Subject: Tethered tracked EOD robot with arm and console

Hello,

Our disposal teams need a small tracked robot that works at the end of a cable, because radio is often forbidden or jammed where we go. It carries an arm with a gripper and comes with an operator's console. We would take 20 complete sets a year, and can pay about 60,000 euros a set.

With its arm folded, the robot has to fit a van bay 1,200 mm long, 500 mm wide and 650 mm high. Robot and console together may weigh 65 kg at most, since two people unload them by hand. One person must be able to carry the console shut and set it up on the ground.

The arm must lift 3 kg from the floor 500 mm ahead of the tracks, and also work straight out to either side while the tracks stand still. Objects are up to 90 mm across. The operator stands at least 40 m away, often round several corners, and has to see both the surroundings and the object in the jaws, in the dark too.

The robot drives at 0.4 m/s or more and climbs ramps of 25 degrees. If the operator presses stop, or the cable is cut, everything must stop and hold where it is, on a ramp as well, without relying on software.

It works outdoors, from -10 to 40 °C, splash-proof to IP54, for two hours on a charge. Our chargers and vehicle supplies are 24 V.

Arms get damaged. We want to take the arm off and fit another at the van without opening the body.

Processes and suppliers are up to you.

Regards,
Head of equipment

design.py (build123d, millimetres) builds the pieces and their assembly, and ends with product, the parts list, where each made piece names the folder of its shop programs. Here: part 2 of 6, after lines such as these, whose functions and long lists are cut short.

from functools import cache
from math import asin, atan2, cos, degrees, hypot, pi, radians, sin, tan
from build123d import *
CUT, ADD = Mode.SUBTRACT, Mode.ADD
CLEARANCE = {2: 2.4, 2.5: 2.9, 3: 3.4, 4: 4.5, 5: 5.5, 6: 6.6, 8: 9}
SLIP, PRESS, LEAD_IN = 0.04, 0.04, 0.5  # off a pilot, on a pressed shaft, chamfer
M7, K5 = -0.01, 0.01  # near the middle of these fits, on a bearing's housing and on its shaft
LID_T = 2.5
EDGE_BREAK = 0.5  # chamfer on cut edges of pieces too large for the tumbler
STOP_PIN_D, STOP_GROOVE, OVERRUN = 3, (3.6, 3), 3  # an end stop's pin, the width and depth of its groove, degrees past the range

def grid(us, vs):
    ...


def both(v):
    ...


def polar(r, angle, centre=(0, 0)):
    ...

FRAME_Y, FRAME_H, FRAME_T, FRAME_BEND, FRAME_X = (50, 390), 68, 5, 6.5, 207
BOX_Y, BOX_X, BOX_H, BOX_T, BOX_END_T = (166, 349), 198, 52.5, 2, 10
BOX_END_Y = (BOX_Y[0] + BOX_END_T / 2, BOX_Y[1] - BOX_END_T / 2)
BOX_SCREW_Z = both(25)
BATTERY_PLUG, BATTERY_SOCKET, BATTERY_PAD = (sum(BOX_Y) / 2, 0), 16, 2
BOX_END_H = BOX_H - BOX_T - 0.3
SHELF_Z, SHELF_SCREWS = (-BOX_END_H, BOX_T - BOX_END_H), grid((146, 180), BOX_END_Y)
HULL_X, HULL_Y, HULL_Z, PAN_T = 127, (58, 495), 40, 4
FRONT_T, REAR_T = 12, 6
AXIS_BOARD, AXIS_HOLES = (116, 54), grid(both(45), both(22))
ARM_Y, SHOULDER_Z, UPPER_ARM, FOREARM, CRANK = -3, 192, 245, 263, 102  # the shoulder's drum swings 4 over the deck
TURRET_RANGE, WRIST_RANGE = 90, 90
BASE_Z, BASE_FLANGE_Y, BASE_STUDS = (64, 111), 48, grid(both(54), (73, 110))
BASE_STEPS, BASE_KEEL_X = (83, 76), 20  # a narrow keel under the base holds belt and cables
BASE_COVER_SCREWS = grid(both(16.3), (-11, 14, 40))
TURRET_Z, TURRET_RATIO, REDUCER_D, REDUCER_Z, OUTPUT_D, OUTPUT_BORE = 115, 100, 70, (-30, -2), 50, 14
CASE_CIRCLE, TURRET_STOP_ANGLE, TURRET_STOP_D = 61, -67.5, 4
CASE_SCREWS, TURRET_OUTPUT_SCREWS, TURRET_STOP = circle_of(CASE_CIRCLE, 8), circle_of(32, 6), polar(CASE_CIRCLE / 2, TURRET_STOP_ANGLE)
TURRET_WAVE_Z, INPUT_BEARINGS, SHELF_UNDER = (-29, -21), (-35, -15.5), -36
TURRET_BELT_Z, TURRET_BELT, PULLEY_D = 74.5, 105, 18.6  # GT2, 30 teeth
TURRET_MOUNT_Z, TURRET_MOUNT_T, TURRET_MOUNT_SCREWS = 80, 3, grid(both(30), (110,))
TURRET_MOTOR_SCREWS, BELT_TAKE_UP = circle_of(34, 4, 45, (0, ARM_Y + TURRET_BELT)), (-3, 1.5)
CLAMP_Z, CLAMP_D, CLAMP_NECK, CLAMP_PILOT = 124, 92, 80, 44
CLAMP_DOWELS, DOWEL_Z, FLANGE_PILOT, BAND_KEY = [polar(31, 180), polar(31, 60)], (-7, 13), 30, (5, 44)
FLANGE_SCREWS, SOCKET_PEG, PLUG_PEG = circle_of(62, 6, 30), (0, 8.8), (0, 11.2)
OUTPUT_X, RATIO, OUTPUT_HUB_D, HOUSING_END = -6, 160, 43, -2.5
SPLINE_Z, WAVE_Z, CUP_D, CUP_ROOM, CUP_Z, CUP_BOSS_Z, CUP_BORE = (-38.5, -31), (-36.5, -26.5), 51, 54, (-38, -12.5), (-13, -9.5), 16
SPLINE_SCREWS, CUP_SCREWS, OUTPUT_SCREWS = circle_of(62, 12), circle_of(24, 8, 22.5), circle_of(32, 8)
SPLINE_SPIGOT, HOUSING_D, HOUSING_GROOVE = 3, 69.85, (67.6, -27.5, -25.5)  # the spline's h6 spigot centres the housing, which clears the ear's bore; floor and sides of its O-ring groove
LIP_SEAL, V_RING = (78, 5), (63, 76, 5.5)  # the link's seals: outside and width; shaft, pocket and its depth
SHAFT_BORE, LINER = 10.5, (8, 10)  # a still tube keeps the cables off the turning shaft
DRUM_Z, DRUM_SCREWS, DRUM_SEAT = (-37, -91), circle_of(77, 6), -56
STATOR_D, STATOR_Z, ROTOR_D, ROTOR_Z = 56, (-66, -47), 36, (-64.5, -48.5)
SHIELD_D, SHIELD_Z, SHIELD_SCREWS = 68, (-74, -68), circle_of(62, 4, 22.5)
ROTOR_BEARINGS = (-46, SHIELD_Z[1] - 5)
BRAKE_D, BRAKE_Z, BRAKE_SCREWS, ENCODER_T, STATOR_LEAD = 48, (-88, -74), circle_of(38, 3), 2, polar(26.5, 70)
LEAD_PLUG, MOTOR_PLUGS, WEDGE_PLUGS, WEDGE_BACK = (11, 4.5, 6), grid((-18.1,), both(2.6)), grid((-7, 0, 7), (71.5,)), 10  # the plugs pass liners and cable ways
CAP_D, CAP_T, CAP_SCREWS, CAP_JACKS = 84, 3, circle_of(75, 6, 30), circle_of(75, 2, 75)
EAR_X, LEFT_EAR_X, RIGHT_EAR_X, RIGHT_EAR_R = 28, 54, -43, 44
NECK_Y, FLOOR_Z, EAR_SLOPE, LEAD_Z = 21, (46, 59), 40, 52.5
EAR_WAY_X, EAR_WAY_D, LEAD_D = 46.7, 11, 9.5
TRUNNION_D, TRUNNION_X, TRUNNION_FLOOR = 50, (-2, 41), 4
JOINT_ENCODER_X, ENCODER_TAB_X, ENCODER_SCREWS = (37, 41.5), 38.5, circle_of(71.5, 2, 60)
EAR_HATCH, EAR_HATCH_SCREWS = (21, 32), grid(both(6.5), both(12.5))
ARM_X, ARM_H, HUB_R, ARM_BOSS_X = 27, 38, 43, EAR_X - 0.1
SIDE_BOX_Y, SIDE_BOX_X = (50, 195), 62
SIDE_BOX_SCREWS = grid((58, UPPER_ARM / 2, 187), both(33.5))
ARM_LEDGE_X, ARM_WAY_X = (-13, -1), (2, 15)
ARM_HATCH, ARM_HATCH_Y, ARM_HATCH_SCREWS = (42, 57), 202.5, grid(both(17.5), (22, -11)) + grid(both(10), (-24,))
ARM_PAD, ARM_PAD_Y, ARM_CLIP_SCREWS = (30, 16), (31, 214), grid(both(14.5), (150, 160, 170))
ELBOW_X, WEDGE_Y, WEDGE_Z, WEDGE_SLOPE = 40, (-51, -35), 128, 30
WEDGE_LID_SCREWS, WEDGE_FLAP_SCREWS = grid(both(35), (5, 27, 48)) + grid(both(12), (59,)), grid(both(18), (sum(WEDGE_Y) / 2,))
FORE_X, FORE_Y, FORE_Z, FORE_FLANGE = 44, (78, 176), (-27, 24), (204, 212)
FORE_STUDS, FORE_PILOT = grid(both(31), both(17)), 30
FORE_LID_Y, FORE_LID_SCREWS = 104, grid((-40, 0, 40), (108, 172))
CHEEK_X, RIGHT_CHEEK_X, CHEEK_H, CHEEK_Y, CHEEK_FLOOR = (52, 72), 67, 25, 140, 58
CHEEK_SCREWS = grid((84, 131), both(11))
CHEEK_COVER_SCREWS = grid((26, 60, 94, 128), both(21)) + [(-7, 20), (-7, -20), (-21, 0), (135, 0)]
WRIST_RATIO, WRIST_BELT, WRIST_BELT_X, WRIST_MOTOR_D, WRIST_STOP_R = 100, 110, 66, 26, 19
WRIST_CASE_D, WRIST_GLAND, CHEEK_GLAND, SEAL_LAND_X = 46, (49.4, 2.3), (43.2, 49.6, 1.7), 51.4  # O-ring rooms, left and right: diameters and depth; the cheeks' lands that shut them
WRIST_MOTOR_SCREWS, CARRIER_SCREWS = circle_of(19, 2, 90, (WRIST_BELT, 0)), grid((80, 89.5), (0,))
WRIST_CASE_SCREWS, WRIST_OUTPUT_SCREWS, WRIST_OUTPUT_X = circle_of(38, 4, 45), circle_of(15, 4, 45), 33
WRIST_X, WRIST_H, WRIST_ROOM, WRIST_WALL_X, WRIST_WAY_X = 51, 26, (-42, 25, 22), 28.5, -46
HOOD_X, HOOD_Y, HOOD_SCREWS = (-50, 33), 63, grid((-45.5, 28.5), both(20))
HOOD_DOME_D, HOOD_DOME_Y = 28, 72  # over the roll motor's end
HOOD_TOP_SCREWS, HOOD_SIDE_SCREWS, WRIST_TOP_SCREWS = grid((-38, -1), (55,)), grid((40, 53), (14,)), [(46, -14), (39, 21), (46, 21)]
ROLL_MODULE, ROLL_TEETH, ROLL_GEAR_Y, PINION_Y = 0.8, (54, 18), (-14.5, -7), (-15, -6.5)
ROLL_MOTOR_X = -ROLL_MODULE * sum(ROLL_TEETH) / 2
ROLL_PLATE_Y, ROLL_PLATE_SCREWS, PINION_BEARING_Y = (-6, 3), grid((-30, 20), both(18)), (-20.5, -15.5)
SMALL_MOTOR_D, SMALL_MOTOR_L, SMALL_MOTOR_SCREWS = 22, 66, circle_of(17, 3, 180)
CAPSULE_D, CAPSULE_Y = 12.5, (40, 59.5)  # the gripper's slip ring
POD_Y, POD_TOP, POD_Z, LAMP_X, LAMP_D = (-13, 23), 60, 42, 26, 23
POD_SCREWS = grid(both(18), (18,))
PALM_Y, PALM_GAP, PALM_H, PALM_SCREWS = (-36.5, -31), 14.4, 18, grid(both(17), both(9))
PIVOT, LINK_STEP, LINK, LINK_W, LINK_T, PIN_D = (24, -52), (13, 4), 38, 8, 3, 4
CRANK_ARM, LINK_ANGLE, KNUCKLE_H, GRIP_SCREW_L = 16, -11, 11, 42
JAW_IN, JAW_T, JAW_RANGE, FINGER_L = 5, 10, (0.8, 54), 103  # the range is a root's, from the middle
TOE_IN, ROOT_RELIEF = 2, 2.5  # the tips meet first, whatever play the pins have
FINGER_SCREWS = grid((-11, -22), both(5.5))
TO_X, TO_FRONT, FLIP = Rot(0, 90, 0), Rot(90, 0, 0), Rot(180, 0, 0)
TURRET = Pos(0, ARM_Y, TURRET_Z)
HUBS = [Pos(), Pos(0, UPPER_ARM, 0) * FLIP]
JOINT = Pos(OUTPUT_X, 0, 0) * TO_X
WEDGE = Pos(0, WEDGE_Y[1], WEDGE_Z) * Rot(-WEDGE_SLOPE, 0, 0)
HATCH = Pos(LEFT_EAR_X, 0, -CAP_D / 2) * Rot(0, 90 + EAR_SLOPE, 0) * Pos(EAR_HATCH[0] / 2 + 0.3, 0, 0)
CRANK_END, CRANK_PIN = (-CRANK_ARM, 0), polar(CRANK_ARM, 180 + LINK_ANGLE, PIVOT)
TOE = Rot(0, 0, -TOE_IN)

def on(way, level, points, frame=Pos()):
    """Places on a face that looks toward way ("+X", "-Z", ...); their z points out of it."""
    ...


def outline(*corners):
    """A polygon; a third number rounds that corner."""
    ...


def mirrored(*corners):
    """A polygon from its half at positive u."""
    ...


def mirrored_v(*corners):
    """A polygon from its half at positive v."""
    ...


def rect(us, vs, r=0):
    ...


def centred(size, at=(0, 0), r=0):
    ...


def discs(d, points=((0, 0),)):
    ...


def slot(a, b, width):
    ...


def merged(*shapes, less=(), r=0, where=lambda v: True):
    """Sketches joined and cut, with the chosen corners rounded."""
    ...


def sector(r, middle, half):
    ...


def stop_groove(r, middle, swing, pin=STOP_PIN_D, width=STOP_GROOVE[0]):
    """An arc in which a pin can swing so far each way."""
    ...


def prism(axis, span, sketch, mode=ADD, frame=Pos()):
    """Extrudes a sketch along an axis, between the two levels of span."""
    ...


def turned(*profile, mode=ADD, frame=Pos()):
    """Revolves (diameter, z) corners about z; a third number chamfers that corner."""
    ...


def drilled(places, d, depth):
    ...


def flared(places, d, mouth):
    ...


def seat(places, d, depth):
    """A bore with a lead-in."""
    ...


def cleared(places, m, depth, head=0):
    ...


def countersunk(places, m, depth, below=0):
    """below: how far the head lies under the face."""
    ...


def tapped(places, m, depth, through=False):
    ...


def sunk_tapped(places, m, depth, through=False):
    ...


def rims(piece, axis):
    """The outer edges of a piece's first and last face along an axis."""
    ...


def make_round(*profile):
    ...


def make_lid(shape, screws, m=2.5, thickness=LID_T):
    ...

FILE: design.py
def make_box_end():
    """End wall of a battery box, built about its middle plane."""
    web, face = HULL_X + FRAME_T, BOX_X - BOX_T
    with BuildPart() as end:
        prism("Y", both(BOX_END_T / 2), outline((web, SHELF_Z[1]), (face, SHELF_Z[1]), (face, BOX_END_H, 3), (web, BOX_END_H)))
        drilled(on("-Y", -BOX_END_T / 2, grid((146, 168, 190), (-31, -19, 19, 31))), 3.5, BOX_END_T)
        tapped(on("+X", face, grid((0,), BOX_SCREW_Z)) + on("-X", web, grid((0,), BOX_SCREW_Z)), 5, 12)
        tapped(on("-Z", SHELF_Z[1], sorted({(x, 0) for x, _ in SHELF_SCREWS})), 3, 7)
    return end.part


def make_battery_shelf():
    """The pack slides in on it, level with its socket."""
    with BuildPart() as shelf:
        prism("Z", SHELF_Z, rect((HULL_X + FRAME_T, BOX_X - 2 * BOX_T), BOX_Y, 1))
        countersunk(on("-Z", SHELF_Z[0], SHELF_SCREWS), 3, BOX_T)
    return shelf.part


def make_box_cover():
    web = HULL_X + FRAME_T + 0.5
    with BuildPart() as cover:
        prism("Y", BOX_Y, mirrored_v((BOX_X, BOX_H, 2 * BOX_T), (web, BOX_H), (web, BOX_H - BOX_T), (BOX_X - BOX_T, BOX_H - BOX_T, BOX_T)))
        cleared(on("+X", BOX_X, grid(BOX_END_Y, BOX_SCREW_Z)), 5, BOX_T)
    return cover.part


def make_battery():
    """Its plug enters the hull's socket as the pack is pushed in."""
    web = HULL_X + FRAME_T
    with BuildPart() as pack:
        prism("Y", (BOX_Y[0] + BOX_END_T + 0.6, BOX_Y[1] - BOX_END_T - 0.6), rect((web, BOX_X - BOX_T - BATTERY_PAD), (SHELF_Z[1], BOX_END_H - 0.3), 4))
        turned((0, -10), (11.6, -10, 1), (11.6, 0), (0, 0), frame=on("+X", web, [BATTERY_PLUG])[0])
    return pack.part


def make_battery_socket():
    """Its gasketed flange seats on z = 0."""
    return make_round((0, -14), (BATTERY_SOCKET, -14, 0.8), (BATTERY_SOCKET, 0), (BATTERY_SOCKET + 8, 0), (BATTERY_SOCKET + 8, 2.5), (12, 2.5, LEAD_IN), (12, -6), (0, -6))


# ---- Joint set: strain wave reducer, frameless motor, brake and encoder
def make_circular_spline():
    (low, high), bore, spigot = SPLINE_Z, CUP_D + 0.2, CUP_ROOM - SLIP / 4
    with BuildPart() as spline:
        turned((bore, low), (REDUCER_D - SLIP, low), (REDUCER_D - SLIP, high, 0.3), (spigot, high), (spigot, high + SPLINE_SPIGOT, 0.3), (bore, high + SPLINE_SPIGOT))
        cleared(on("+Z", high, SPLINE_SCREWS), 3, high - low)
    return spline.part


def make_joint_flexspline():
    (mouth, floor), (inside, face) = CUP_Z, CUP_BOSS_Z
    with BuildPart() as cup:
        turned((CUP_BORE, face), (31.6, face), (31.6, floor), (CUP_D, floor), (CUP_D, mouth), (CUP_D - 1, mouth), (CUP_D - 1, inside), (CUP_BORE, inside))
        cleared(on("+Z", face, CUP_SCREWS), 5, face - inside)
    return cup.part


def make_gear_housing():
    """It stands on the circular spline's spigot, and carries the output bearing. The link's lip seal runs on its outside."""
    low, back, (floor, near, far) = SPLINE_Z[1], CUP_BOSS_Z[1], HOUSING_GROOVE
    with BuildPart() as housing:
        turned((CUP_ROOM, low, LEAD_IN), (HOUSING_D, low, LEAD_IN), (HOUSING_D, near), (floor, near), (floor, far), (HOUSING_D, far), (HOUSING_D, HOUSING_END, LEAD_IN),
               (52 + M7, HOUSING_END, LEAD_IN), (52 + M7, back), (49, back), (49, back - 1.5), (CUP_ROOM, back - 1.5))
        cleared(on("+Z", HOUSING_END, SPLINE_SCREWS), 3, HOUSING_END - low, head=3.5)
    return housing.part


def make_v_ring():
    """As fitted, from its back to the lip, which presses on the ear."""
    d, bore, lip = V_RING[0], V_RING[0] - 1.4, V_RING[2] + EAR_X - ARM_X + 0.2  # it is stretched onto its seat
    return make_round((bore, 0), (d + 10, 0), (d + 10, 3.3), (d + 3, 4.2), (d + 12, lip - 0.7), (d + 11.6, lip), (bore, 5.3))


def make_output_hub():
    back, land = CUP_BOSS_Z[1], 40 + K5
    with BuildPart() as hub:
        turned((11, back - 3), (CUP_BORE - SLIP, back - 3, 0.3), (CUP_BORE - SLIP, back), (land, back, LEAD_IN), (land, HOUSING_END), (OUTPUT_HUB_D - SLIP, HOUSING_END), (OUTPUT_HUB_D - SLIP, 0, LEAD_IN),
               (OUTPUT_BORE, 0, LEAD_IN), (OUTPUT_BORE, -9), (11, -9))
        tapped(on("+Z", 0, OUTPUT_SCREWS + CUP_SCREWS), 5, -back, through=True)
    return hub.part


def make_motor_drum():
    face, end = DRUM_Z
    back, near = SPLINE_Z[0], ROTOR_BEARINGS[0]
    with BuildPart() as drum:
        turned((21, back - 1), (CUP_ROOM, back - 1), (CUP_ROOM, back), (REDUCER_D, back), (REDUCER_D, face, 0.3), (90, face, 1), (90, face - 27, 1),
               (86, face - 27), (86, end, 1), (SHIELD_D, end, LEAD_IN), (SHIELD_D, SHIELD_Z[1]), (STATOR_D, SHIELD_Z[1], LEAD_IN), (STATOR_D, STATOR_Z[1]), (STATOR_D - 4, STATOR_Z[1]),
               (STATOR_D - 4, near), (24 + M7, near, 0.3), (24 + M7, near + 5), (21, near + 5))
        tapped(on("+Z", back, SPLINE_SCREWS), 3, 9)
        cleared(on("-Z", end, DRUM_SCREWS), 3, face - end, head=DRUM_SEAT - end)
        tapped(on("-Z", end, CAP_SCREWS), 3, 7)
        tapped(on("-Z", SHIELD_Z[1], SHIELD_SCREWS), 2.5, 6)
    return drum.part


def make_rotor_shaft():
    back, disc, land, hub = BRAKE_Z[0], BRAKE_Z[1] - 1, 15 + K5, 14 - SLIP
    return make_round((SHAFT_BORE, WAVE_Z[1], 0.3), (hub, WAVE_Z[1], LEAD_IN), (hub, WAVE_Z[0]), (land, WAVE_Z[0] - 0.5), (land, ROTOR_BEARINGS[0]), (18, ROTOR_BEARINGS[0]), (18, ROTOR_Z[1]),
                      (17 - SLIP, ROTOR_Z[1]), (17 - SLIP, SHIELD_Z[1], 0.3), (land, SHIELD_Z[1]),
                      (land, disc + 0.5), (hub, disc), (hub, back + 0.5), (13 - SLIP, back), (13 - SLIP, back - ENCODER_T, 0.3), (SHAFT_BORE, back - ENCODER_T, 0.3))


def make_end_shield():
    low, high = SHIELD_Z
    with BuildPart() as shield:
        turned((24 + M7, high, 0.3), (SHIELD_D - SLIP, high, LEAD_IN), (SHIELD_D - SLIP, low, LEAD_IN), (21, low), (21, high - 5), (24 + M7, high - 5))
        cleared(on("-Z", low, SHIELD_SCREWS), 2.5, high - low)
        tapped(on("-Z", low, BRAKE_SCREWS), 2.5, high - low, through=True)
        drilled(on("-Z", low, [STATOR_LEAD]), 5.5, high - low)
    return shield.part


def make_screwed_ring(bore, outside, span, screws, m):
    with BuildPart() as ring:
        prism("Z", span, merged(discs(outside), less=[discs(bore), discs(CLEARANCE[m], screws)]))
    return ring.part


def make_joint_cap():
    with BuildPart() as lid:
        turned((0, 8), (66, 8, 1.5), (66, CAP_T), (CAP_D, CAP_T, 0.8), (CAP_D, 0), (60, 0), (60, 6), (0, 6))
        countersunk(on("+Z", CAP_T, CAP_SCREWS), 3, CAP_T)
        tapped(on("+Z", CAP_T, CAP_JACKS), 3, CAP_T, through=True)  # to press it off its sealant
    return lid.part


def make_trunnion():
    """A cup that slides through the ear's bearing into the arm. The output screws hold it; the cables leave by its window."""
    (near, far), land, floor = TRUNNION_X, TRUNNION_D - SLIP / 2, TRUNNION_X[0] + TRUNNION_FLOOR
    with BuildPart() as trunnion:
        turned((OUTPUT_BORE, near, LEAD_IN), (land, near, LEAD_IN), (land, far, LEAD_IN), (45.5, far, LEAD_IN), (45.5, floor), (OUTPUT_BORE, floor, 1.5))
        prism("Y", (10, TRUNNION_D), rect(both(14), (floor + 0.5, ARM_WAY_X[1] + 1), 4.5), CUT)
        countersunk(on("+Z", floor, OUTPUT_SCREWS), 5, TRUNNION_FLOOR)
    return trunnion.part


def make_joint_encoder():
    with BuildPart() as encoder:
        prism("Z", JOINT_ENCODER_X, discs(65))
        prism("Z", (ENCODER_TAB_X, JOINT_ENCODER_X[1]), slot(*ENCODER_SCREWS, 5.6))
        prism("Z", JOINT_ENCODER_X, merged(discs(58.6), discs(CLEARANCE[2], ENCODER_SCREWS)), CUT)
    return encoder.part


def make_joint_encoder_ring():
    """Its hub keeps the bearing's inner ring on the trunnion."""
    bore, hub, face, end = TRUNNION_D + SLIP / 2, EAR_X + 7.1, JOINT_ENCODER_X[0] + 0.5, TRUNNION_X[1]
    return make_round((bore, hub), (54.5, hub), (54.5, face), (58, face), (58, end), (bore, end))


def fork_ears(frame):
    """The left ear of a fork, with its neck toward -z."""
    neck = rect(both(NECK_Y), (-FLOOR_Z[1] - 3, 0))
    ear = merged(discs(CAP_D), neck, r=5, where=lambda v: -CAP_D / 2 < v.Y < -10)
    prism("X", (EAR_X, LEFT_EAR_X), ear, frame=frame)
    prism("Y", both(NECK_Y + 10), outline((LEFT_EAR_X, -CAP_D / 2), polar(30, 270 - EAR_SLOPE, (LEFT_EAR_X, -CAP_D / 2)), (LEFT_EAR_X, -75)), CUT, frame)


def fork_holes(frame):
    """Seats, cable way and tapped holes of a fork."""
    joint = frame * JOINT
    seat(on("-X", RIGHT_EAR_X, [(0, 0)], frame), REDUCER_D, -EAR_X - RIGHT_EAR_X)
    tapped(on("-Z", DRUM_Z[0], DRUM_SCREWS, joint), 3, 8)
    seat(on("-X", EAR_X, [(0, 0)], frame), 65 + M7, 7)  # bored through the right ear, in line with it
    drilled(on("+X", LEFT_EAR_X, [(0, 0)], frame), 61, LEFT_EAR_X - EAR_X)
    seat(on("+X", LEFT_EAR_X, [(0, 0)], frame), 65.2, LEFT_EAR_X - JOINT_ENCODER_X[0])
    prism("Z", (ENCODER_TAB_X, LEFT_EAR_X), slot(*ENCODER_SCREWS, 6.2), CUT, frame * TO_X)
    tapped(on("+Z", ENCODER_TAB_X, ENCODER_SCREWS, frame * TO_X), 2, 4)
    tapped(on("+Z", LEFT_EAR_X - OUTPUT_X, CAP_SCREWS, joint), 3, 7)
    drilled(on("-Z", -FLOOR_Z[1] - 3, [(EAR_WAY_X, 0)], frame), EAR_WAY_D, 37)  # the cable way starts on the slope, with flat-bottom drills
    drilled(on("+X", LEFT_EAR_X, [(0, -LEAD_Z)], frame), LEAD_D, LEFT_EAR_X)
    drilled(on("+X", LEFT_EAR_X, [(0, 1.5 - LEAD_Z)], frame), 13, 16)  # eases the corner
    tapped(on("+Z", 0, EAR_HATCH_SCREWS, frame * HATCH), 2.5, 5)


def make_ear_hatch():
    return make_lid(centred(EAR_HATCH, r=2), EAR_HATCH_SCREWS)


# ---- Base and turret
def make_reducer_case():
    low, high = REDUCER_Z
    with BuildPart() as case:
        turned((OUTPUT_D + 0.2, low), (REDUCER_D - SLIP, low, 0.3), (REDUCER_D - SLIP, high, 0.3), (OUTPUT_D + 0.2, high))
        cleared(on("+Z", high, CASE_SCREWS), 3, high - low, head=3.5)
        drilled(on("+Z", high, [TURRET_STOP]), TURRET_STOP_D, 7)
    return case.part


def make_reducer_output():
    low, near = TURRET_WAVE_Z[0], INPUT_BEARINGS[1]
    with BuildPart() as output:
        turned((OUTPUT_BORE, 0), (OUTPUT_D - SLIP, 0, 0.3), (OUTPUT_D - SLIP, low), (45, low), (45, near - 0.5), (24, near - 0.5), (24, near + 5), (21, near + 5), (21, near + 6), (OUTPUT_BORE, near + 6))
        drilled(on("+Z", 0, TURRET_OUTPUT_SCREWS), 5, 10)
    return output.part


def make_arm_base():
    (low, high), (upper, lower), keel = BASE_Z, BASE_STEPS, BASE_KEEL_X
    shelf, under = TURRET_Z + REDUCER_Z[0], TURRET_Z + SHELF_UNDER
    axis = [(0, ARM_Y)]
    with BuildPart() as base:
        prism("Y", (BASE_FLANGE_Y, HULL_Y[0]), rect(both(63), (62, 121), 5))
        for span, nose, side in (((upper, high), (18, ARM_Y - 44), (41, ARM_Y - 21)), ((lower, upper), (15, ARM_Y - 35), (35, ARM_Y - 15)), ((low, lower), (12, ARM_Y - keel), (keel, ARM_Y - 12))):
            root = side[0] + 5
            prism("Z", span, mirrored(nose, side, (side[0], BASE_FLANGE_Y, 4.5), (root, BASE_FLANGE_Y), (root, BASE_FLANGE_Y + 1)))
        seat(on("+Z", high, axis), REDUCER_D, high - shelf)
        seat(on("+Z", shelf, axis), 24 + M7, REDUCER_Z[0] - INPUT_BEARINGS[0])
        drilled(on("+Z", shelf, axis), 21, shelf - under)
        prism("Z", (low, under), slot(axis[0], (0, HULL_Y[0] + 20), 26), CUT)
        prism("Y", (BASE_FLANGE_Y, HULL_Y[0]), rect(both(keel + 0.5), (55, low)), CUT)
        tapped(on("+Z", REDUCER_Z[0], CASE_SCREWS, TURRET), 3, shelf - under + 0.3)
        cleared(on("-Y", BASE_FLANGE_Y, BASE_STUDS), 8, HULL_Y[0] - BASE_FLANGE_Y)
        tapped(on("-Z", low, BASE_COVER_SCREWS), 2.5, 5)
    return base.part


def make_base_cover():
    return make_lid(mirrored((12, BASE_KEEL_X - ARM_Y), (BASE_KEEL_X, 12 - ARM_Y), (BASE_KEEL_X, 0.5 - HULL_Y[0])), [(x, -y) for x, y in BASE_COVER_SCREWS])


def make_turret_mount():
    wall, t, z = HULL_Y[0] + FRONT_T, TURRET_MOUNT_T, TURRET_MOUNT_Z
    with BuildPart() as mount:
        prism("X", both(38), outline((wall, 120), (wall, z, 2 * t), (128, z), (128, z + t), (wall + t, z + t, t), (wall + t, 120)))
        cleared(on("-Y", wall, TURRET_MOUNT_SCREWS), 4, t)
        for d, points in ((20.4, [(0, ARM_Y + TURRET_BELT)]), (CLEARANCE[3], TURRET_MOTOR_SCREWS)):  # the motor slides to tension the belt
            prism("Z", (z, z + t), merged(*[slot(*[(x, y + shift) for shift in BELT_TAKE_UP], d) for x, y in points]), CUT)
    return mount.part


def make_turret_input():
    """It stands between two bearings, one in the base and one in the reducer's output."""
    (lower, upper), low, land = INPUT_BEARINGS, TURRET_BELT_Z - TURRET_Z - 4, 15 + K5
    return make_round((SHAFT_BORE, upper + 5, 0.3), (land, upper + 5, LEAD_IN), (land, upper), (17 - SLIP, upper, 0.3), (17 - SLIP, TURRET_WAVE_Z[0]), (18, TURRET_WAVE_Z[0]), (18, lower + 5), (land, lower + 5),
                      (land, low + 8, 0.3), (13 - SLIP, low + 8), (13 - SLIP, low, LEAD_IN), (SHAFT_BORE, low, 0.3))


def vee(side):
    """One half of the 40 degree rim that the band clamp grips, from the joint face."""
    return [(CLAMP_D, 0), (CLAMP_D, 2 * side), (CLAMP_NECK, (2 + (CLAMP_D - CLAMP_NECK) / 2 * tan(radians(20))) * side)]


def make_lower_flange():
    """Its skirt runs on an O-ring round the reducer, and keeps rain off the screws."""
    low, skirt, ring = TURRET_Z - CLAMP_Z, BASE_Z[1] + 0.5 - CLAMP_Z, REDUCER_D + 3.5
    roof, (key, key_r) = low + REDUCER_Z[1] + 0.5, BAND_KEY
    with BuildPart() as flange:
        turned((14.2, 2, LEAD_IN), (CLAMP_PILOT - SLIP, 2, LEAD_IN), (CLAMP_PILOT - SLIP, 0), *vee(-1), (CLAMP_NECK, skirt), (ring, skirt, 0.3), (ring, roof), (OUTPUT_D, roof, 0.3), (OUTPUT_D, low),
               (20.4, low), (20.4, low + 1.6), (14.2, low + 1.6))
        prism("Z", (roof, roof + STOP_GROOVE[1]), stop_groove(CASE_CIRCLE / 2, TURRET_STOP_ANGLE, TURRET_RANGE + OVERRUN, TURRET_STOP_D, TURRET_STOP_D + 1.2), CUT)
        prism("Z", (skirt, 0), rect(both(key / 2 + 0.5), (key_r - 1.5, CLAMP_D), 1.6), CUT)  # keys the band
        countersunk(on("+Z", 2, TURRET_OUTPUT_SCREWS), 5, 2 - low)
        drilled(on("+Z", 0, CLAMP_DOWELS), 6, -roof)
        drilled(on("-Z", low + 1.6, [SOCKET_PEG]), 2.2, 2.5)
    return flange.part


def make_upper_flange():
    high = SHOULDER_Z - FLOOR_Z[1] - CLAMP_Z
    with BuildPart() as flange:
        turned((CLAMP_PILOT, 0, LEAD_IN), *vee(1), (CLAMP_NECK, high), (FLANGE_PILOT - SLIP, high), (FLANGE_PILOT - SLIP, high + 1.5, LEAD_IN), (26.6, high + 1.5), (26.6, high - 0.6), (18, high - 0.6),
               (18, 3, 1), (CLAMP_PILOT, 3))
        countersunk(on("-Z", 0, FLANGE_SCREWS), 4, high)
        for at, d in zip(CLAMP_DOWELS, (6.1, 6.4)):
            drilled(on("-Z", 0, [at]), d, high)
            flared(on("-Z", 0, [at]), d, 9.5)
        drilled(on("+Z", high - 0.6, [PLUG_PEG]), 2.6, 2.5)
    return flange.part


def make_clamp_dowel():
    """Its shank is oversize, for a press fit in aluminium."""
    low, high = DOWEL_Z
    return make_round((0, low), (6 + PRESS, low, 0.6), (6 + PRESS, 0), (6, 0), (6, high - 4.5), (1.6, high), (0, high))


def make_arm_socket():
    """Its collar is caught under the lower flange, and a peg clocks it."""
    low = TURRET_Z - CLAMP_Z
    with BuildPart() as socket:
        turned((0, low), (20, low), (20, low + 1.5), (14, low + 1.5), (14, 5.5, LEAD_IN), (11, 5.5, 0.8), (11, -1), (0, -1))
        prism("Z", (low, low + 3.5), discs(2, [SOCKET_PEG]))
    return socket.part


def make_arm_plug():
    """It floats between flange and turret, sunk behind the joint face, and enters the socket only when both dowels are in. The leads leave the side of its head."""
    collar = SHOULDER_Z - FLOOR_Z[1] - CLAMP_Z - 0.6
    with BuildPart() as plug:
        turned((0, 0.5), (10.6, 0.5, 1), (10.6, 6), (17.4, 6), (17.4, collar), (26, collar), (26, collar + 2.4), (14, collar + 2.4), (14, 19, 1), (0, 19))
        prism("Z", (collar - 2, collar), discs(2, [PLUG_PEG]))
    return plug.part


BAND_SCREW_Y, BAND_LUGS, BAND_FOLD = -55, ((-26, -16), (2, 12)), 58


def make_band_clamp():
    """A strap with a V-section inside it, open between two lugs. A tongue keys it to the lower flange."""
    root, mouth, strap = CLAMP_D + 1, CLAMP_NECK + 1, CLAMP_D + 5
    low, high = (2 + (CLAMP_D - d) / 2 * tan(radians(20)) for d in (root, mouth))
    lips = [(root, low), (mouth, high), (mouth, high + 1.2), (root + 2, low + 0.9), (root + 2, 6.5), (strap, 6.5)]
    with BuildPart() as band:
        turned(*lips, *[(d, -z) for d, z in reversed(lips)])
        prism("Z", both(6.5), merged(discs(strap + 1.6), less=[discs(strap - 1), sector(strap, 90, 180 - BAND_FOLD)]))  # the strap's ends are folded back and riveted
        for angle in both(BAND_FOLD - 6):
            prism("Y", (-strap / 2 - 1.3, -strap / 2), discs(3, grid((0,), both(3))), frame=Rot(0, 0, angle))
        prism("Z", both(7), rect((BAND_LUGS[0][1], BAND_LUGS[1][0]), (-60, -30)), CUT)
        prism("Z", both(6.5), merged(*[rect(lug, (BAND_SCREW_Y - 5.5, -30), 2) for lug in BAND_LUGS], less=[discs(strap - 1)]))
        prism("Z", both(8), discs(7, [(sum(lug) / 2, BAND_SCREW_Y) for lug in BAND_LUGS]))  # the bolt's trunnions
        prism("Z", (-3, -0.5), rect(both(BAND_KEY[0] / 2), (BAND_KEY[1], strap / 2 - 0.5)))
        cleared(on("-X", BAND_LUGS[0][0], [(BAND_SCREW_Y, 0)]), 6, 40)
    return band.part


def make_turret():
    top, bottom = (-z for z in FLOOR_Z)
    r = RIGHT_EAR_R
    with BuildPart() as turret:
        prism("X", (RIGHT_EAR_X, -EAR_X), merged(discs(2 * r), rect(both(r), (bottom, 0))))
        prism("Z", (bottom, top), mirrored_v((RIGHT_EAR_X, r), (10, r), (38, NECK_Y, 7), (LEFT_EAR_X, NECK_Y)))
        fork_ears(Pos())
        prism("Z", (bottom - 5, bottom), centred((120, 120)), CUT)
        for side in (-1, 1):
            prism("Z", (bottom, r), outline((RIGHT_EAR_X, side * r), (RIGHT_EAR_X + 3, side * r), (RIGHT_EAR_X, side * (r - 3))), CUT)
        fork_holes(Pos())
        seat(on("-Z", bottom, [(0, 0)]), FLANGE_PILOT, 2)
        drilled(on("-Z", bottom, [(0, 0)]), 20, FLOOR_Z[1] - FLOOR_Z[0] - 1.6)
        drilled(on("-Z", bottom, CLAMP_DOWELS), 7, 5)
        tapped(on("-Z", bottom, FLANGE_SCREWS), 4, 8.5)
    return turret.part


# ---- Upper arm
def box_room(wall, boss, r, run=8):
    """The room under a side box, clear of its screws."""
    low, high = SIDE_BOX_Y
    inner = ARM_H - wall
    ends = [(low + wall, 33.5 - boss, r), (low + run + boss, 33.5 - boss, boss), (low + run + 6 + boss, inner, r)]
    middle = [(UPPER_ARM / 2 - boss - 6, inner, r), (UPPER_ARM / 2 - boss, 33.5 - boss, boss), (UPPER_ARM / 2 + boss, 33.5 - boss, boss), (UPPER_ARM / 2 + boss + 6, inner, r)]
    return mirrored_v(*ends, *middle, *[(UPPER_ARM - c[0], *c[1:]) for c in reversed(ends)])


def make_upper_arm():
    middle = UPPER_ARM / 2
    with BuildPart() as arm:
        prism("X", both(ARM_X), merged(discs(2 * HUB_R, [(0, 0), (UPPER_ARM, 0)]), rect((0, UPPER_ARM), both(ARM_H)), r=12, where=lambda v: abs(abs(v.Y) - ARM_H) < 0.01))
        chamfer(rims(arm, Axis.X), EDGE_BREAK)
        for ledge, side in zip(ARM_LEDGE_X, (-1, 1)):
            prism("X", (ledge, side * ARM_X), box_room(4, 4, 6.5, 18), CUT)
            prism("X", (ledge, ledge - side * 4), centred((80, 56), (middle, 0), 6.5), CUT)
            tapped(on("+X" if side > 0 else "-X", side * ARM_X, SIDE_BOX_SCREWS), 3, 8)
        tapped(on("+X", ARM_LEDGE_X[1], [(middle + u, v) for u, v in AXIS_HOLES]), 3, ARM_LEDGE_X[1] - ARM_LEDGE_X[0], through=True)
        for hub in HUBS:
            prism("X", (ARM_X, ARM_BOSS_X), discs(TRUNNION_D + 4.5), frame=hub)  # bears on the ear's bearing
            prism("X", ARM_LEDGE_X, slot((60.5, -15), (60.5, 10), 11), CUT, hub)
            drilled(on("-X", -ARM_X, [(0, 0)], hub), REDUCER_D + 1, OUTPUT_X - 1.5 + ARM_X)
            seat(on("-X", -ARM_X, [(0, 0)], hub), *LIP_SEAL)
            prism("X", (ARM_X - V_RING[2], ARM_X), merged(discs(V_RING[1]), less=[discs(V_RING[0])]), CUT, hub)
            seat(on("-X", OUTPUT_X - 1.5, [(0, 0)], hub), OUTPUT_HUB_D, 1.5)
            seat(on("+X", ARM_BOSS_X, [(0, 0)], hub), TRUNNION_D, ARM_BOSS_X - TRUNNION_X[0])
            drilled(on("+X", TRUNNION_X[0], [(0, 0)], hub), OUTPUT_BORE, TRUNNION_X[0] - OUTPUT_X)
            cleared(on("+Z", TRUNNION_X[0] - OUTPUT_X, OUTPUT_SCREWS, hub * JOINT), 5, TRUNNION_X[0] - OUTPUT_X)
        for hatch in ARM_HATCHES:
            prism("Z", (0, 10), centred([s + 0.8 for s in ARM_HATCH], r=3.4), CUT, hatch)
            prism("Z", (LID_T - ARM_H - 14, 0), rect(ARM_WAY_X, (-19.5, 26.5), 6.2), CUT, hatch)
            tapped(on("+Z", 0, ARM_HATCH_SCREWS, hatch), 2.5, 4.3)
        sunk_tapped(on("+Z", ARM_H, ARM_CLIP_SCREWS), 2.5, 9, through=True)  # they hold cable ties inside, which aren't drawn
    return arm.part


ARM_HATCHES = [hub * FLIP * Pos(0, ARM_HATCH_Y - UPPER_ARM, ARM_H - LID_T) for hub in reversed(HUBS)]


def make_arm_hatch():
    return make_lid(centred(ARM_HATCH, r=3), ARM_HATCH_SCREWS)


SIDE_BOX_SEAT = ARM_X + 14

def make_side_box():
    with BuildPart() as box:
        prism("X", (ARM_X, SIDE_BOX_X), rect(SIDE_BOX_Y, both(ARM_H), 3))
        chamfer(box.faces().sort_by(Axis.X)[-1].edges(), 1)
        prism("X", (ARM_X, SIDE_BOX_X - 3), box_room(4, 4.5, 6.5), CUT)
        cleared(on("+X", SIDE_BOX_X, SIDE_BOX_SCREWS), 3, SIDE_BOX_X - ARM_X, head=SIDE_BOX_X - SIDE_BOX_SEAT)
    return box.part


# ---- Elbow and forearm
def make_elbow_fork():
    front, ridge = WEDGE_Y
    top = WEDGE_Z
    rear_top = top - (NECK_Y - ridge) * tan(radians(WEDGE_SLOPE))
    neck = rect(both(NECK_Y), (0, FLOOR_Z[1] + 3))
    with BuildPart() as fork:
        prism("X", (RIGHT_EAR_X, -EAR_X), merged(discs(2 * RIGHT_EAR_R), neck, r=7, where=lambda v: 10 < v.Y < RIGHT_EAR_R))
        fork_ears(FLIP)
        prism("X", both(ELBOW_X), outline((front, CRANK - 26), (front, top), (ridge, top), (NECK_Y, rear_top), (NECK_Y, FLOOR_Z[0]), (-NECK_Y, FLOOR_Z[0]), (-NECK_Y, FLOOR_Z[1] + 5, 7)))
        for side in (-1, 1):
            prism("Z", (70, WEDGE_Z), outline((side * 28, NECK_Y), (side * ELBOW_X, NECK_Y), (side * ELBOW_X, NECK_Y - 12)), CUT)
        prism("Z", (LEAD_Z + 22, WEDGE_Z), rect(both(25), (-27, WEDGE_BACK), 6.5), CUT)
        prism("Z", (LEAD_Z - 4, WEDGE_Z), rect(both(25), (-14, WEDGE_BACK), 6.5), CUT)
        fork_holes(FLIP)
        seat(on("-Y", front, [(0, CRANK)]), FORE_PILOT, 3)
        drilled(on("-Y", front, [(0, CRANK)]), 16, 30)
        tapped(on("-Y", front, [(x, CRANK + z) for x, z in FORE_STUDS]), 8, 14)
        prism("X", both(ELBOW_X), rect((ridge - 1.5, NECK_Y), (top - 0.6, top)), CUT)  # clears the lid's bend
        tapped(on("+Z", 0, WEDGE_LID_SCREWS, WEDGE) + on("+Z", top, WEDGE_FLAP_SCREWS), 2.5, 5)
    return fork.part


def elbow_lid_outline(front):
    length = (NECK_Y - WEDGE_Y[1]) / cos(radians(WEDGE_SLOPE))
    return mirrored((ELBOW_X, front), (ELBOW_X, length - 14), (28, length))


def make_elbow_lid():
    """Its flap is bent over the wedge's ridge."""
    t, edge = LID_T, polar(WEDGE_Y[1] - WEDGE_Y[0], 180 + WEDGE_SLOPE)
    with BuildPart() as lid:
        prism("Z", (0, t), elbow_lid_outline(t))
        prism("X", both(ELBOW_X), outline(edge, (0, 0, t), (t, 0), (t, t), (-t * tan(radians(WEDGE_SLOPE / 2)), t, 2 * t), polar(t, 90 + WEDGE_SLOPE, edge)))
        countersunk(on("+Z", t, WEDGE_LID_SCREWS) + on("+Z", WEDGE_Z + t, WEDGE_FLAP_SCREWS, WEDGE.inverse()), 2.5, t)
    return lid.part


def taken_up(at, d):
    """A slot along the wrist's belt, for what slides to tension it."""
    return slot(*[(at[0] + shift, at[1]) for shift in BELT_TAKE_UP], d)


def make_forearm():
    front, rear = FORE_Y
    low, high = FORE_Z
    with BuildPart() as arm:
        prism("X", both(FORE_X), outline((front, low), (rear, low), (rear, high), (front + 6, high), (front, high - 6)))
        prism("Z", (low + 1, high - 0.5), merged(rect(both(23), (rear - 1, FORE_FLANGE[0] + 1)), less=[rect((s * 20, s * ELBOW_X), (rear, FORE_FLANGE[0]), 3) for s in (-1, 1)]))
        prism("Y", (rear, FORE_FLANGE[0]), rect(both(ELBOW_X), both(4)))
        prism("Y", FORE_FLANGE, rect(both(ELBOW_X), (low + 1, high + 1.5)))
        prism("Y", (FORE_FLANGE[1], FORE_FLANGE[1] + 2.5), discs(FORE_PILOT - SLIP))
        chamfer(arm.faces().sort_by(Axis.Y)[-1].edges(), LEAD_IN)
        prism("Z", (high - 7, high), rect((-21, 40), (front - 10, FORE_LID_Y - 2), 4.5), CUT)  # round inside corners
        prism("Z", (low + 4, high), rect(both(36), (FORE_LID_Y + 6.5, rear - 7), 6.5), CUT)
        drilled(on("+Y", FORE_FLANGE[1] + 2.5, [(0, 0)]), 16, 48)
        cleared(on("+Y", FORE_FLANGE[1], FORE_STUDS), 8, FORE_FLANGE[1] - FORE_FLANGE[0])
        tapped(on("+Z", high, FORE_LID_SCREWS), 2.5, 5)
        prism("X", both(FORE_X), taken_up((WRIST_BELT, 0), WRIST_MOTOR_D + 1), CUT)
        for way, side in (("+X", 1), ("-X", -1)):
            tapped(on(way, side * FORE_X, CHEEK_SCREWS), 4, 9)
    return arm.part


def make_forearm_lid():
    return make_lid(rect(both(FORE_X), (FORE_LID_Y, FORE_Y[1]), 1), FORE_LID_SCREWS)


def cheek_outline():
    return merged(discs(2 * CHEEK_H), outline((0, -CHEEK_H), (CHEEK_Y, -CHEEK_H, 3), (CHEEK_Y, CHEEK_H, 3), (0, CHEEK_H)))


def cheek_blank(floor, outer):
    prism("X", (FORE_X, outer), cheek_outline())
    prism("Z", both(CHEEK_H), rect((FORE_X, CHEEK_X[0]), (-CHEEK_H, FORE_Y[0])), CUT)
    prism("X", (SEAL_LAND_X, CHEEK_X[0]), discs(2 * CHEEK_H))
    prism("X", (floor, outer), slot((0, 0), (WRIST_BELT + BELT_TAKE_UP[1], 0), 32), CUT)
    cleared(on("+X", outer, CHEEK_SCREWS), 4, outer - FORE_X, head=outer - CHEEK_SEAT)
    tapped(on("+X", outer, CHEEK_COVER_SCREWS), 2.5, 5)


CHEEK_SEAT = FORE_X + 8


def make_left_cheek():
    with BuildPart() as cheek:
        cheek_blank(CHEEK_FLOOR, CHEEK_X[1])
        drilled(on("-X", SEAL_LAND_X, [(0, 0)]), WRIST_CASE_D + 0.4, CHEEK_X[0] - SEAL_LAND_X)
        seat(on("-X", CHEEK_X[0], [(0, 0)]), 24, CHEEK_FLOOR - CHEEK_X[0])
        prism("X", (CHEEK_FLOOR, CHEEK_X[1]), merged(*[slot((0, 0), screw, 7) for screw in WRIST_CASE_SCREWS]), CUT)
        cleared(on("+X", CHEEK_FLOOR, WRIST_CASE_SCREWS), 3, CHEEK_FLOOR - CHEEK_X[0])
        prism("X", (FORE_X, CHEEK_FLOOR), taken_up((WRIST_BELT, 0), WRIST_MOTOR_D + 0.5), CUT)
        tapped(on("+X", CHEEK_FLOOR, CARRIER_SCREWS), 3, 7)
    return cheek.part


def make_motor_carrier():
    """It slides on the cheek's floor with the wrist motor, and is locked by two screws inside the belt."""
    motor, ends = [(WRIST_BELT, 0)], [(y - shift, z) for (y, z), shift in zip(CARRIER_SCREWS, reversed(BELT_TAKE_UP))]
    with BuildPart() as carrier:
        prism("X", (CHEEK_FLOOR, CHEEK_FLOOR + LID_T), merged(discs(31, motor), rect((CARRIER_SCREWS[0][0] - 5, WRIST_BELT), both(6), 2), r=3, where=lambda v: abs(abs(v.Y) - 6) < 0.01 and v.X > CARRIER_SCREWS[1][0],
                                                              less=[discs(13.5, motor), slot(*ends, CLEARANCE[3])]))
        countersunk(on("+X", CHEEK_FLOOR + LID_T, WRIST_MOTOR_SCREWS), 2.5, LID_T)
    return carrier.part


def make_right_cheek():
    """Built like the left one, and turned over into its place."""
    axis, pin, floor = on("-X", SEAL_LAND_X, [(0, 0)]), on("-X", SEAL_LAND_X, [(WRIST_STOP_R, 0)]), CHEEK_X[0] + 7.5 - SEAL_LAND_X
    with BuildPart() as cheek:
        cheek_blank(CHEEK_FLOOR + 3, RIGHT_CHEEK_X)
        seat(axis, 32 + M7, floor)
        drilled(axis, 28, CHEEK_FLOOR + 3 - SEAL_LAND_X)
        drilled(on("-X", FORE_X, [(WRIST_BELT, 0)]), 26, CHEEK_FLOOR + 3 - FORE_X)
        drilled(pin, STOP_PIN_D, floor - 1)
        drilled(pin, STOP_PIN_D - 0.2, floor)
    return cheek.part


def make_cheek_cover():
    return make_lid(cheek_outline(), CHEEK_COVER_SCREWS)


# ---- Wrist
def make_wrist_reducer_case():
    with BuildPart() as case:
        turned((30.2, 2), (WRIST_CASE_D, 2), (WRIST_CASE_D, 19, LEAD_IN), (24 - SLIP, 19), (24 - SLIP, 22), (6.2, 22), (6.2, 18), (30.2, 18))
        drilled(on("+Z", 19, WRIST_CASE_SCREWS), 3, 8)
    return case.part


def make_wrist_reducer_output():
    with BuildPart() as output:
        turned((0, 0), (30 - SLIP, 0), (30 - SLIP, 17), (27, 17), (27, 10), (0, 10))
        drilled(on("-Z", 0, WRIST_OUTPUT_SCREWS), 3, 8)
    return output.part


def wrist_room(gap=0):
    right, left, high = WRIST_ROOM
    return rect((right + gap, left - gap), both(high - gap), 4.5)


def make_wrist_body():
    h, centre = WRIST_H, [(0, 0)]
    with BuildPart() as wrist:
        prism("X", both(WRIST_X), outline((h, h), (-h + 9, h), (-h, h - 9), (-h, -h + 9), (-h + 9, -h), (h, -h)))
        prism("Y", (ROLL_PLATE_Y[0], h), wrist_room(), CUT)
        prism("Y", (ROLL_PLATE_Y[0], h), rect((WRIST_WAY_X, -20), both(15), 4.5), CUT)  # lets the cables past the roll motor
        prism("Y", (PINION_BEARING_Y[1], h), rect((ROLL_MOTOR_X - 9, -10), both(9), 4.5), CUT)
        seat(on("+Y", PINION_BEARING_Y[1], [(ROLL_MOTOR_X, 0)]), 13 + M7, 5)
        drilled(on("+Y", PINION_BEARING_Y[0], [(ROLL_MOTOR_X, 0)]), 10.5, 1)
        drilled(on("+Y", h, centre), ROLL_MODULE * (ROLL_TEETH[0] + 2) + 1.2, h - PINION_BEARING_Y[1])
        seat(on("-Y", -h + 2, centre), 42 + M7, 7)
        drilled(on("-Y", -h, centre), 48, 2)
        drilled(on("-Y", -h, centre), 38, 14)
        drilled(on("+X", WRIST_X, centre), WRIST_CASE_D + 0.6, WRIST_X - WRIST_OUTPUT_X - 1.5)
        seat(on("+X", WRIST_X, centre), *WRIST_GLAND)
        prism("X", (-WRIST_X, CHEEK_GLAND[2] - WRIST_X), merged(discs(CHEEK_GLAND[1]), less=[discs(CHEEK_GLAND[0])]), CUT)  # round stop groove and bearing
        seat(on("+X", WRIST_OUTPUT_X + 1.5, centre), 30, 1.5)
        drilled(on("-X", -WRIST_X, centre), 22, WRIST_X + WRIST_WALL_X)
        seat(on("-X", -WRIST_X, centre), 25, WRIST_X + WRIST_WAY_X + 1)
        prism("X", (-WRIST_X, STOP_GROOVE[1] - WRIST_X), stop_groove(WRIST_STOP_R, 0, WRIST_RANGE + OVERRUN), CUT)
        sunk_tapped(on("+Z", h, WRIST_TOP_SCREWS), 2.5, 4.8)
        cleared(on("+X", WRIST_OUTPUT_X, WRIST_OUTPUT_SCREWS), 3, WRIST_OUTPUT_X - WRIST_WALL_X)
        tapped(on("+Y", ROLL_PLATE_Y[0], ROLL_PLATE_SCREWS), 3, 8)
        tapped(on("+Y", h, HOOD_SCREWS), 3, 7.5)
        tapped(on("+Z", h, POD_SCREWS), 3, h - WRIST_ROOM[2], through=True)
        drilled(on("+Z", h, [(0, 19)]), 7, h - WRIST_ROOM[2])
    return wrist.part


def make_wrist_hood():
    h, floor, motor = WRIST_H, HOOD_Y - 2.5, [(ROLL_MOTOR_X, 0)]
    with BuildPart() as hood:
        prism("X", HOOD_X, mirrored_v((h, h), (HOOD_Y - 2.5, h), (HOOD_Y, h - 2.5)))
        prism("Y", (HOOD_Y, HOOD_DOME_Y), discs(HOOD_DOME_D, motor))
        chamfer(hood.faces().sort_by(Axis.Y)[-1].edges(), 1)
        prism("Y", (h, floor), wrist_room(), CUT)
        drilled(on("-Y", floor, motor), HOOD_DOME_D - 4, HOOD_DOME_Y - 2 - floor)
        prism("Y", (floor - 9, floor), merged(discs(CAPSULE_D + 6), less=[discs(CAPSULE_D + 0.25), rect(both(CAPSULE_D), both(4.2))]))  # a fork keeps the slip ring from turning
        cleared(on("+Y", HOOD_Y, HOOD_SCREWS), 3, HOOD_Y - h, head=3)
        sunk_tapped(on("+Z", h, HOOD_TOP_SCREWS), 2.5, h - WRIST_ROOM[2] + 1, through=True)  # they hold cable ties inside, which aren't drawn
        sunk_tapped(on("+X", HOOD_X[1], HOOD_SIDE_SCREWS), 2.5, HOOD_X[1] - WRIST_ROOM[1], through=True)
    return hood.part


def make_capsule():
    """Its lead outlet is the lug that lies in the hood's fork."""
    with BuildPart() as capsule:
        prism("Y", CAPSULE_Y, merged(discs(CAPSULE_D), less=[discs(5.1)]))
        prism("Y", (CAPSULE_Y[1] - 7, CAPSULE_Y[1]), rect((-9, 3), both(4), 1))
    return capsule.part


def make_capsule_rotor():
    """Its cup sits on the end of the gripper's motor."""
    (front, rear), motor = CAPSULE_Y, PALM_Y[1] + SMALL_MOTOR_L
    return make_round((0, motor), (20, motor), (20, front - 0.5, 2), (5, front - 0.5), (5, rear - 0.5), (0, rear - 0.5))


def make_wrist_trunnion():
    inner, face, land = -WRIST_WAY_X - 0.5, CHEEK_X[0], 20 + K5
    return make_round((16, inner, 2.5), (25 + PRESS, inner, LEAD_IN), (25 + PRESS, WRIST_X), (28, WRIST_X), (28, face), (23, face), (23, face + 0.5), (land, face + 0.5), (land, face + 7.5, LEAD_IN), (16, face + 7.5, 0.7))


ROLL_MOTOR_SCREWS = [(ROLL_MOTOR_X + u, v) for u, v in SMALL_MOTOR_SCREWS]


def make_roll_plate():
    front, back = ROLL_PLATE_Y
    with BuildPart() as plate:
        prism("Y", ROLL_PLATE_Y, wrist_room(SLIP))
        seat(on("+Y", back, [(0, 0)]), 37 + M7, 7.5)
        drilled(on("+Y", back, [(0, 0)]), 33, back - front)
        drilled(on("+Y", back, [(ROLL_MOTOR_X, 0)]), 11, back - front)
        cleared(on("+Y", back, ROLL_PLATE_SCREWS), 3, back - front)
        cleared(on("-Y", front, ROLL_MOTOR_SCREWS), 2, back - front, head=2.5)
    return plate.part


def make_roll_spindle():
    """Its z points forward from the wrist's axis."""
    face, front, rear, gear, back = -PALM_Y[1], 30 + K5, 25 + K5, -ROLL_GEAR_Y[0], 0.5 - ROLL_PLATE_Y[1]
    with BuildPart() as spindle:
        turned((22.1, face, LEAD_IN), (46, face, LEAD_IN), (46, face - 4.5), (33, face - 4.5), (33, 24), (front, 24), (front, gear, 0.3), (28 + PRESS, gear), (28 + PRESS, back + 7, 0.3), (rear, back + 7), (rear, back),
               (23.9, back), (23.9, back - 1.3), (rear, back - 1.3), (rear, back - 3.5, 0.3), (22.1, back - 3.5))
        tapped(on("+Z", face, PALM_SCREWS), 3, 4.5, through=True)
    return spindle.part


def make_gear(teeth, bore, width, turn=0):
    """Involute spur gear, 20 degrees, with a tooth on +x."""
    pitch = ROLL_MODULE * teeth / 2
    base, tip, root = pitch * cos(radians(20)), pitch + ROLL_MODULE, pitch - 1.25 * ROLL_MODULE

    def half_angle(r):
        roll = (max(r, base) ** 2 / base ** 2 - 1) ** 0.5
        return degrees((pi * ROLL_MODULE / 2 - GEAR_BACKLASH) / (2 * pitch) + tan(radians(20)) - radians(20) - roll + atan2(roll, 1))

    start = max(base, root)
    radii = (start, (start + tip) / 2, tip)
    with BuildPart() as gear:
        with BuildSketch():
            with BuildLine():
                for k in range(teeth):
                    at, step = turn + k * 360 / teeth, 360 / teeth
                    for side in (-1, 1):
                        ThreePointArc(*[polar(r, at + side * half_angle(r)) for r in radii])
                        if start > root:
                            Line(polar(root, at + side * half_angle(start)), polar(start, at + side * half_angle(start)))
                    Line(polar(tip, at - half_angle(tip)), polar(tip, at + half_angle(tip)))
                    Line(polar(root, at + half_angle(start)), polar(root, at + step - half_angle(start)))
            make_face()
            Circle(bore / 2, mode=CUT)
        extrude(amount=width)
    return gear.part


GEAR_BACKLASH, ROLL_GEAR_W = 0.04, ROLL_GEAR_Y[1] - ROLL_GEAR_Y[0]


def make_roll_gear():
    return make_gear(ROLL_TEETH[0], 28, ROLL_GEAR_W)


PINION_W, PINION_BORE, PINION_KEY = PINION_Y[1] - PINION_Y[0], 6, (2, 4)  # DIN 6885 key: its width, and the keyway's top from the axis


def make_roll_pinion():
    with BuildPart() as pinion:
        add(make_gear(ROLL_TEETH[1], PINION_BORE, PINION_W))
        prism("Z", (0, PINION_W), rect((0, PINION_KEY[1]), both(PINION_KEY[0] / 2)), CUT)
    return pinion.part


def make_roll_motor_shaft():
    """It runs on past the pinion, into a bearing in the wrist's wall."""
    face, d, (width, top) = ROLL_PLATE_Y[1], PINION_BORE - SLIP / 2, PINION_KEY
    with BuildPart() as shaft:
        turned((0, -6), (d, -6), (d, face - PINION_BEARING_Y[0], LEAD_IN), (0, face - PINION_BEARING_Y[0]))
        prism("X", (0, top - 0.2), slot((0, face - PINION_Y[1] + 1.5), (0, face - PINION_Y[0] - 1.5), width - SLIP / 2))
    return shaft.part


def make_camera_pod():
    front, rear = POD_Y
    with BuildPart() as pod:
        prism("Y", POD_Y, mirrored((40, WRIST_H), (40, POD_TOP - 9), (31, POD_TOP)))
        prism("X", both(40), outline((rear - 6, POD_TOP), (rear, POD_TOP), (rear, POD_TOP - 8)), CUT)
        seat(on("-Y", front, grid(both(LAMP_X), (POD_Z,))), LAMP_D, 14)
        seat(on("-Y", front, [(0, POD_Z)]), 22, 14)
        prism("Z", (WRIST_H, POD_Z + 6), merged(rect(both(34), (front + 15, 12), 3.5), rect(both(8), (5, 21), 3.5)), CUT)
        drilled(on("-Y", front, grid((-LAMP_X, 0, LAMP_X), (POD_Z,))), 11, 17)
        cleared(on("+Z", POD_TOP, POD_SCREWS), 3, POD_TOP - WRIST_H, head=POD_TOP - WRIST_H - 8)
    return pod.part


def make_lens_hood():
    return make_round((16, -14), (22 - SLIP, -14, LEAD_IN), (22 - SLIP, 0), (26, 0), (26, 9), (20, 18), (12, 18), (12, 15), (16, 15))


def make_lamp(d):
    return make_round((0, -14), (d - SLIP, -14), (d - SLIP, 19, 0.8), (d - 4, 19), (d - 4, 18), (0, 18))


# ---- Gripper
OUTER_PIVOT = (PIVOT[0] + LINK_STEP[0], PIVOT[1] + LINK_STEP[1])
PIN_PLAY, PIN_TIGHT = 0.1, 0.03  # on the greased holes that turn on a pin; on the pins, which the links grip


def make_palm():
    front, back = PALM_Y
    with BuildPart() as palm:
        prism("Z", both(PALM_H), mirrored((22, back), (22, front), (OUTER_PIVOT[0] + 6, OUTER_PIVOT[1] + 4, 4), (OUTER_PIVOT[0] + 4, OUTER_PIVOT[1] - 8, 4), (20, -64, 8), (6, -70, 6)))
        prism("X", both(50), rect((-80, front), both(PALM_GAP)), CUT)
        drilled(on("+Z", PALM_H, [(s * x, y) for x, y in (PIVOT, OUTER_PIVOT) for s in (-1, 1)]), PIN_D + PIN_PLAY, 2 * PALM_H)
        drilled(on("-Y", front, [(0, 0)]), 11, back - front)
        countersunk(on("-Y", front, PALM_SCREWS), 3, back - front)
        cleared(on("-Y", front, SMALL_MOTOR_SCREWS), 2, back - front, head=2)
    return palm.part


def make_link(*ends):
    with BuildPart() as link:
        prism("Z", both(LINK_T / 2), merged(*[slot((0, 0), end, LINK_W) for end in ends], less=[discs(PIN_D, [(0, 0), *ends])]))
    return link.part


def make_crank_link():
    return make_link((0, -LINK), CRANK_END)


def make_guide_link():
    return make_link((0, -LINK))


def make_slider():
    with BuildPart() as slider:
        prism("Z", both(KNUCKLE_H), merged(centred((41, 11), r=1), less=[slot((s * (PIVOT[0] - CRANK_ARM - 0.2), 0), (s * 30, 0), PIN_D + PIN_PLAY) for s in (-1, 1)]))
        tapped(on("-Y", -5.5, [(0, 0)]), 6, 11, through=True)
    return slider.part


def make_knuckle():
    """About the inner pin; the jaw's face is JAW_IN inboard of it."""
    with BuildPart() as knuckle:
        prism("Z", both(KNUCKLE_H), merged(slot((0, 0), LINK_STEP, 9), outline((-4.5, 0), (-4.5, -27), (0.5, -27), (0.5, 0)).moved(TOE), less=[discs(PIN_D + PIN_PLAY, [(0, 0), LINK_STEP])]))
        tapped(on("-X", -4.5, FINGER_SCREWS, TOE), 3, 5, through=True)
    return knuckle.part


FINGER_X = (-JAW_IN, JAW_T - JAW_IN)


def finger_root():
    prism("Z", both(40), rect((FINGER_X[0], 0.5), (-27.2, 0)), CUT)
    countersunk(on("+X", FINGER_X[1], FINGER_SCREWS), 3, FINGER_X[1] - 0.5)


def make_fork_finger():
    with BuildPart() as finger:
        prism("X", FINGER_X, mirrored_v((-6.5, KNUCKLE_H), (-27, KNUCKLE_H, 6), (-43, 29, 4), (-FINGER_L, 28, 3.4), (-FINGER_L, 21, 3.4), (-43, 17, 4)))  # round inside corners
        finger_root()
        prism("Z", both(40), rect((FINGER_X[0], FINGER_X[0] + ROOT_RELIEF), (-56, 0)), CUT)
    return finger.part
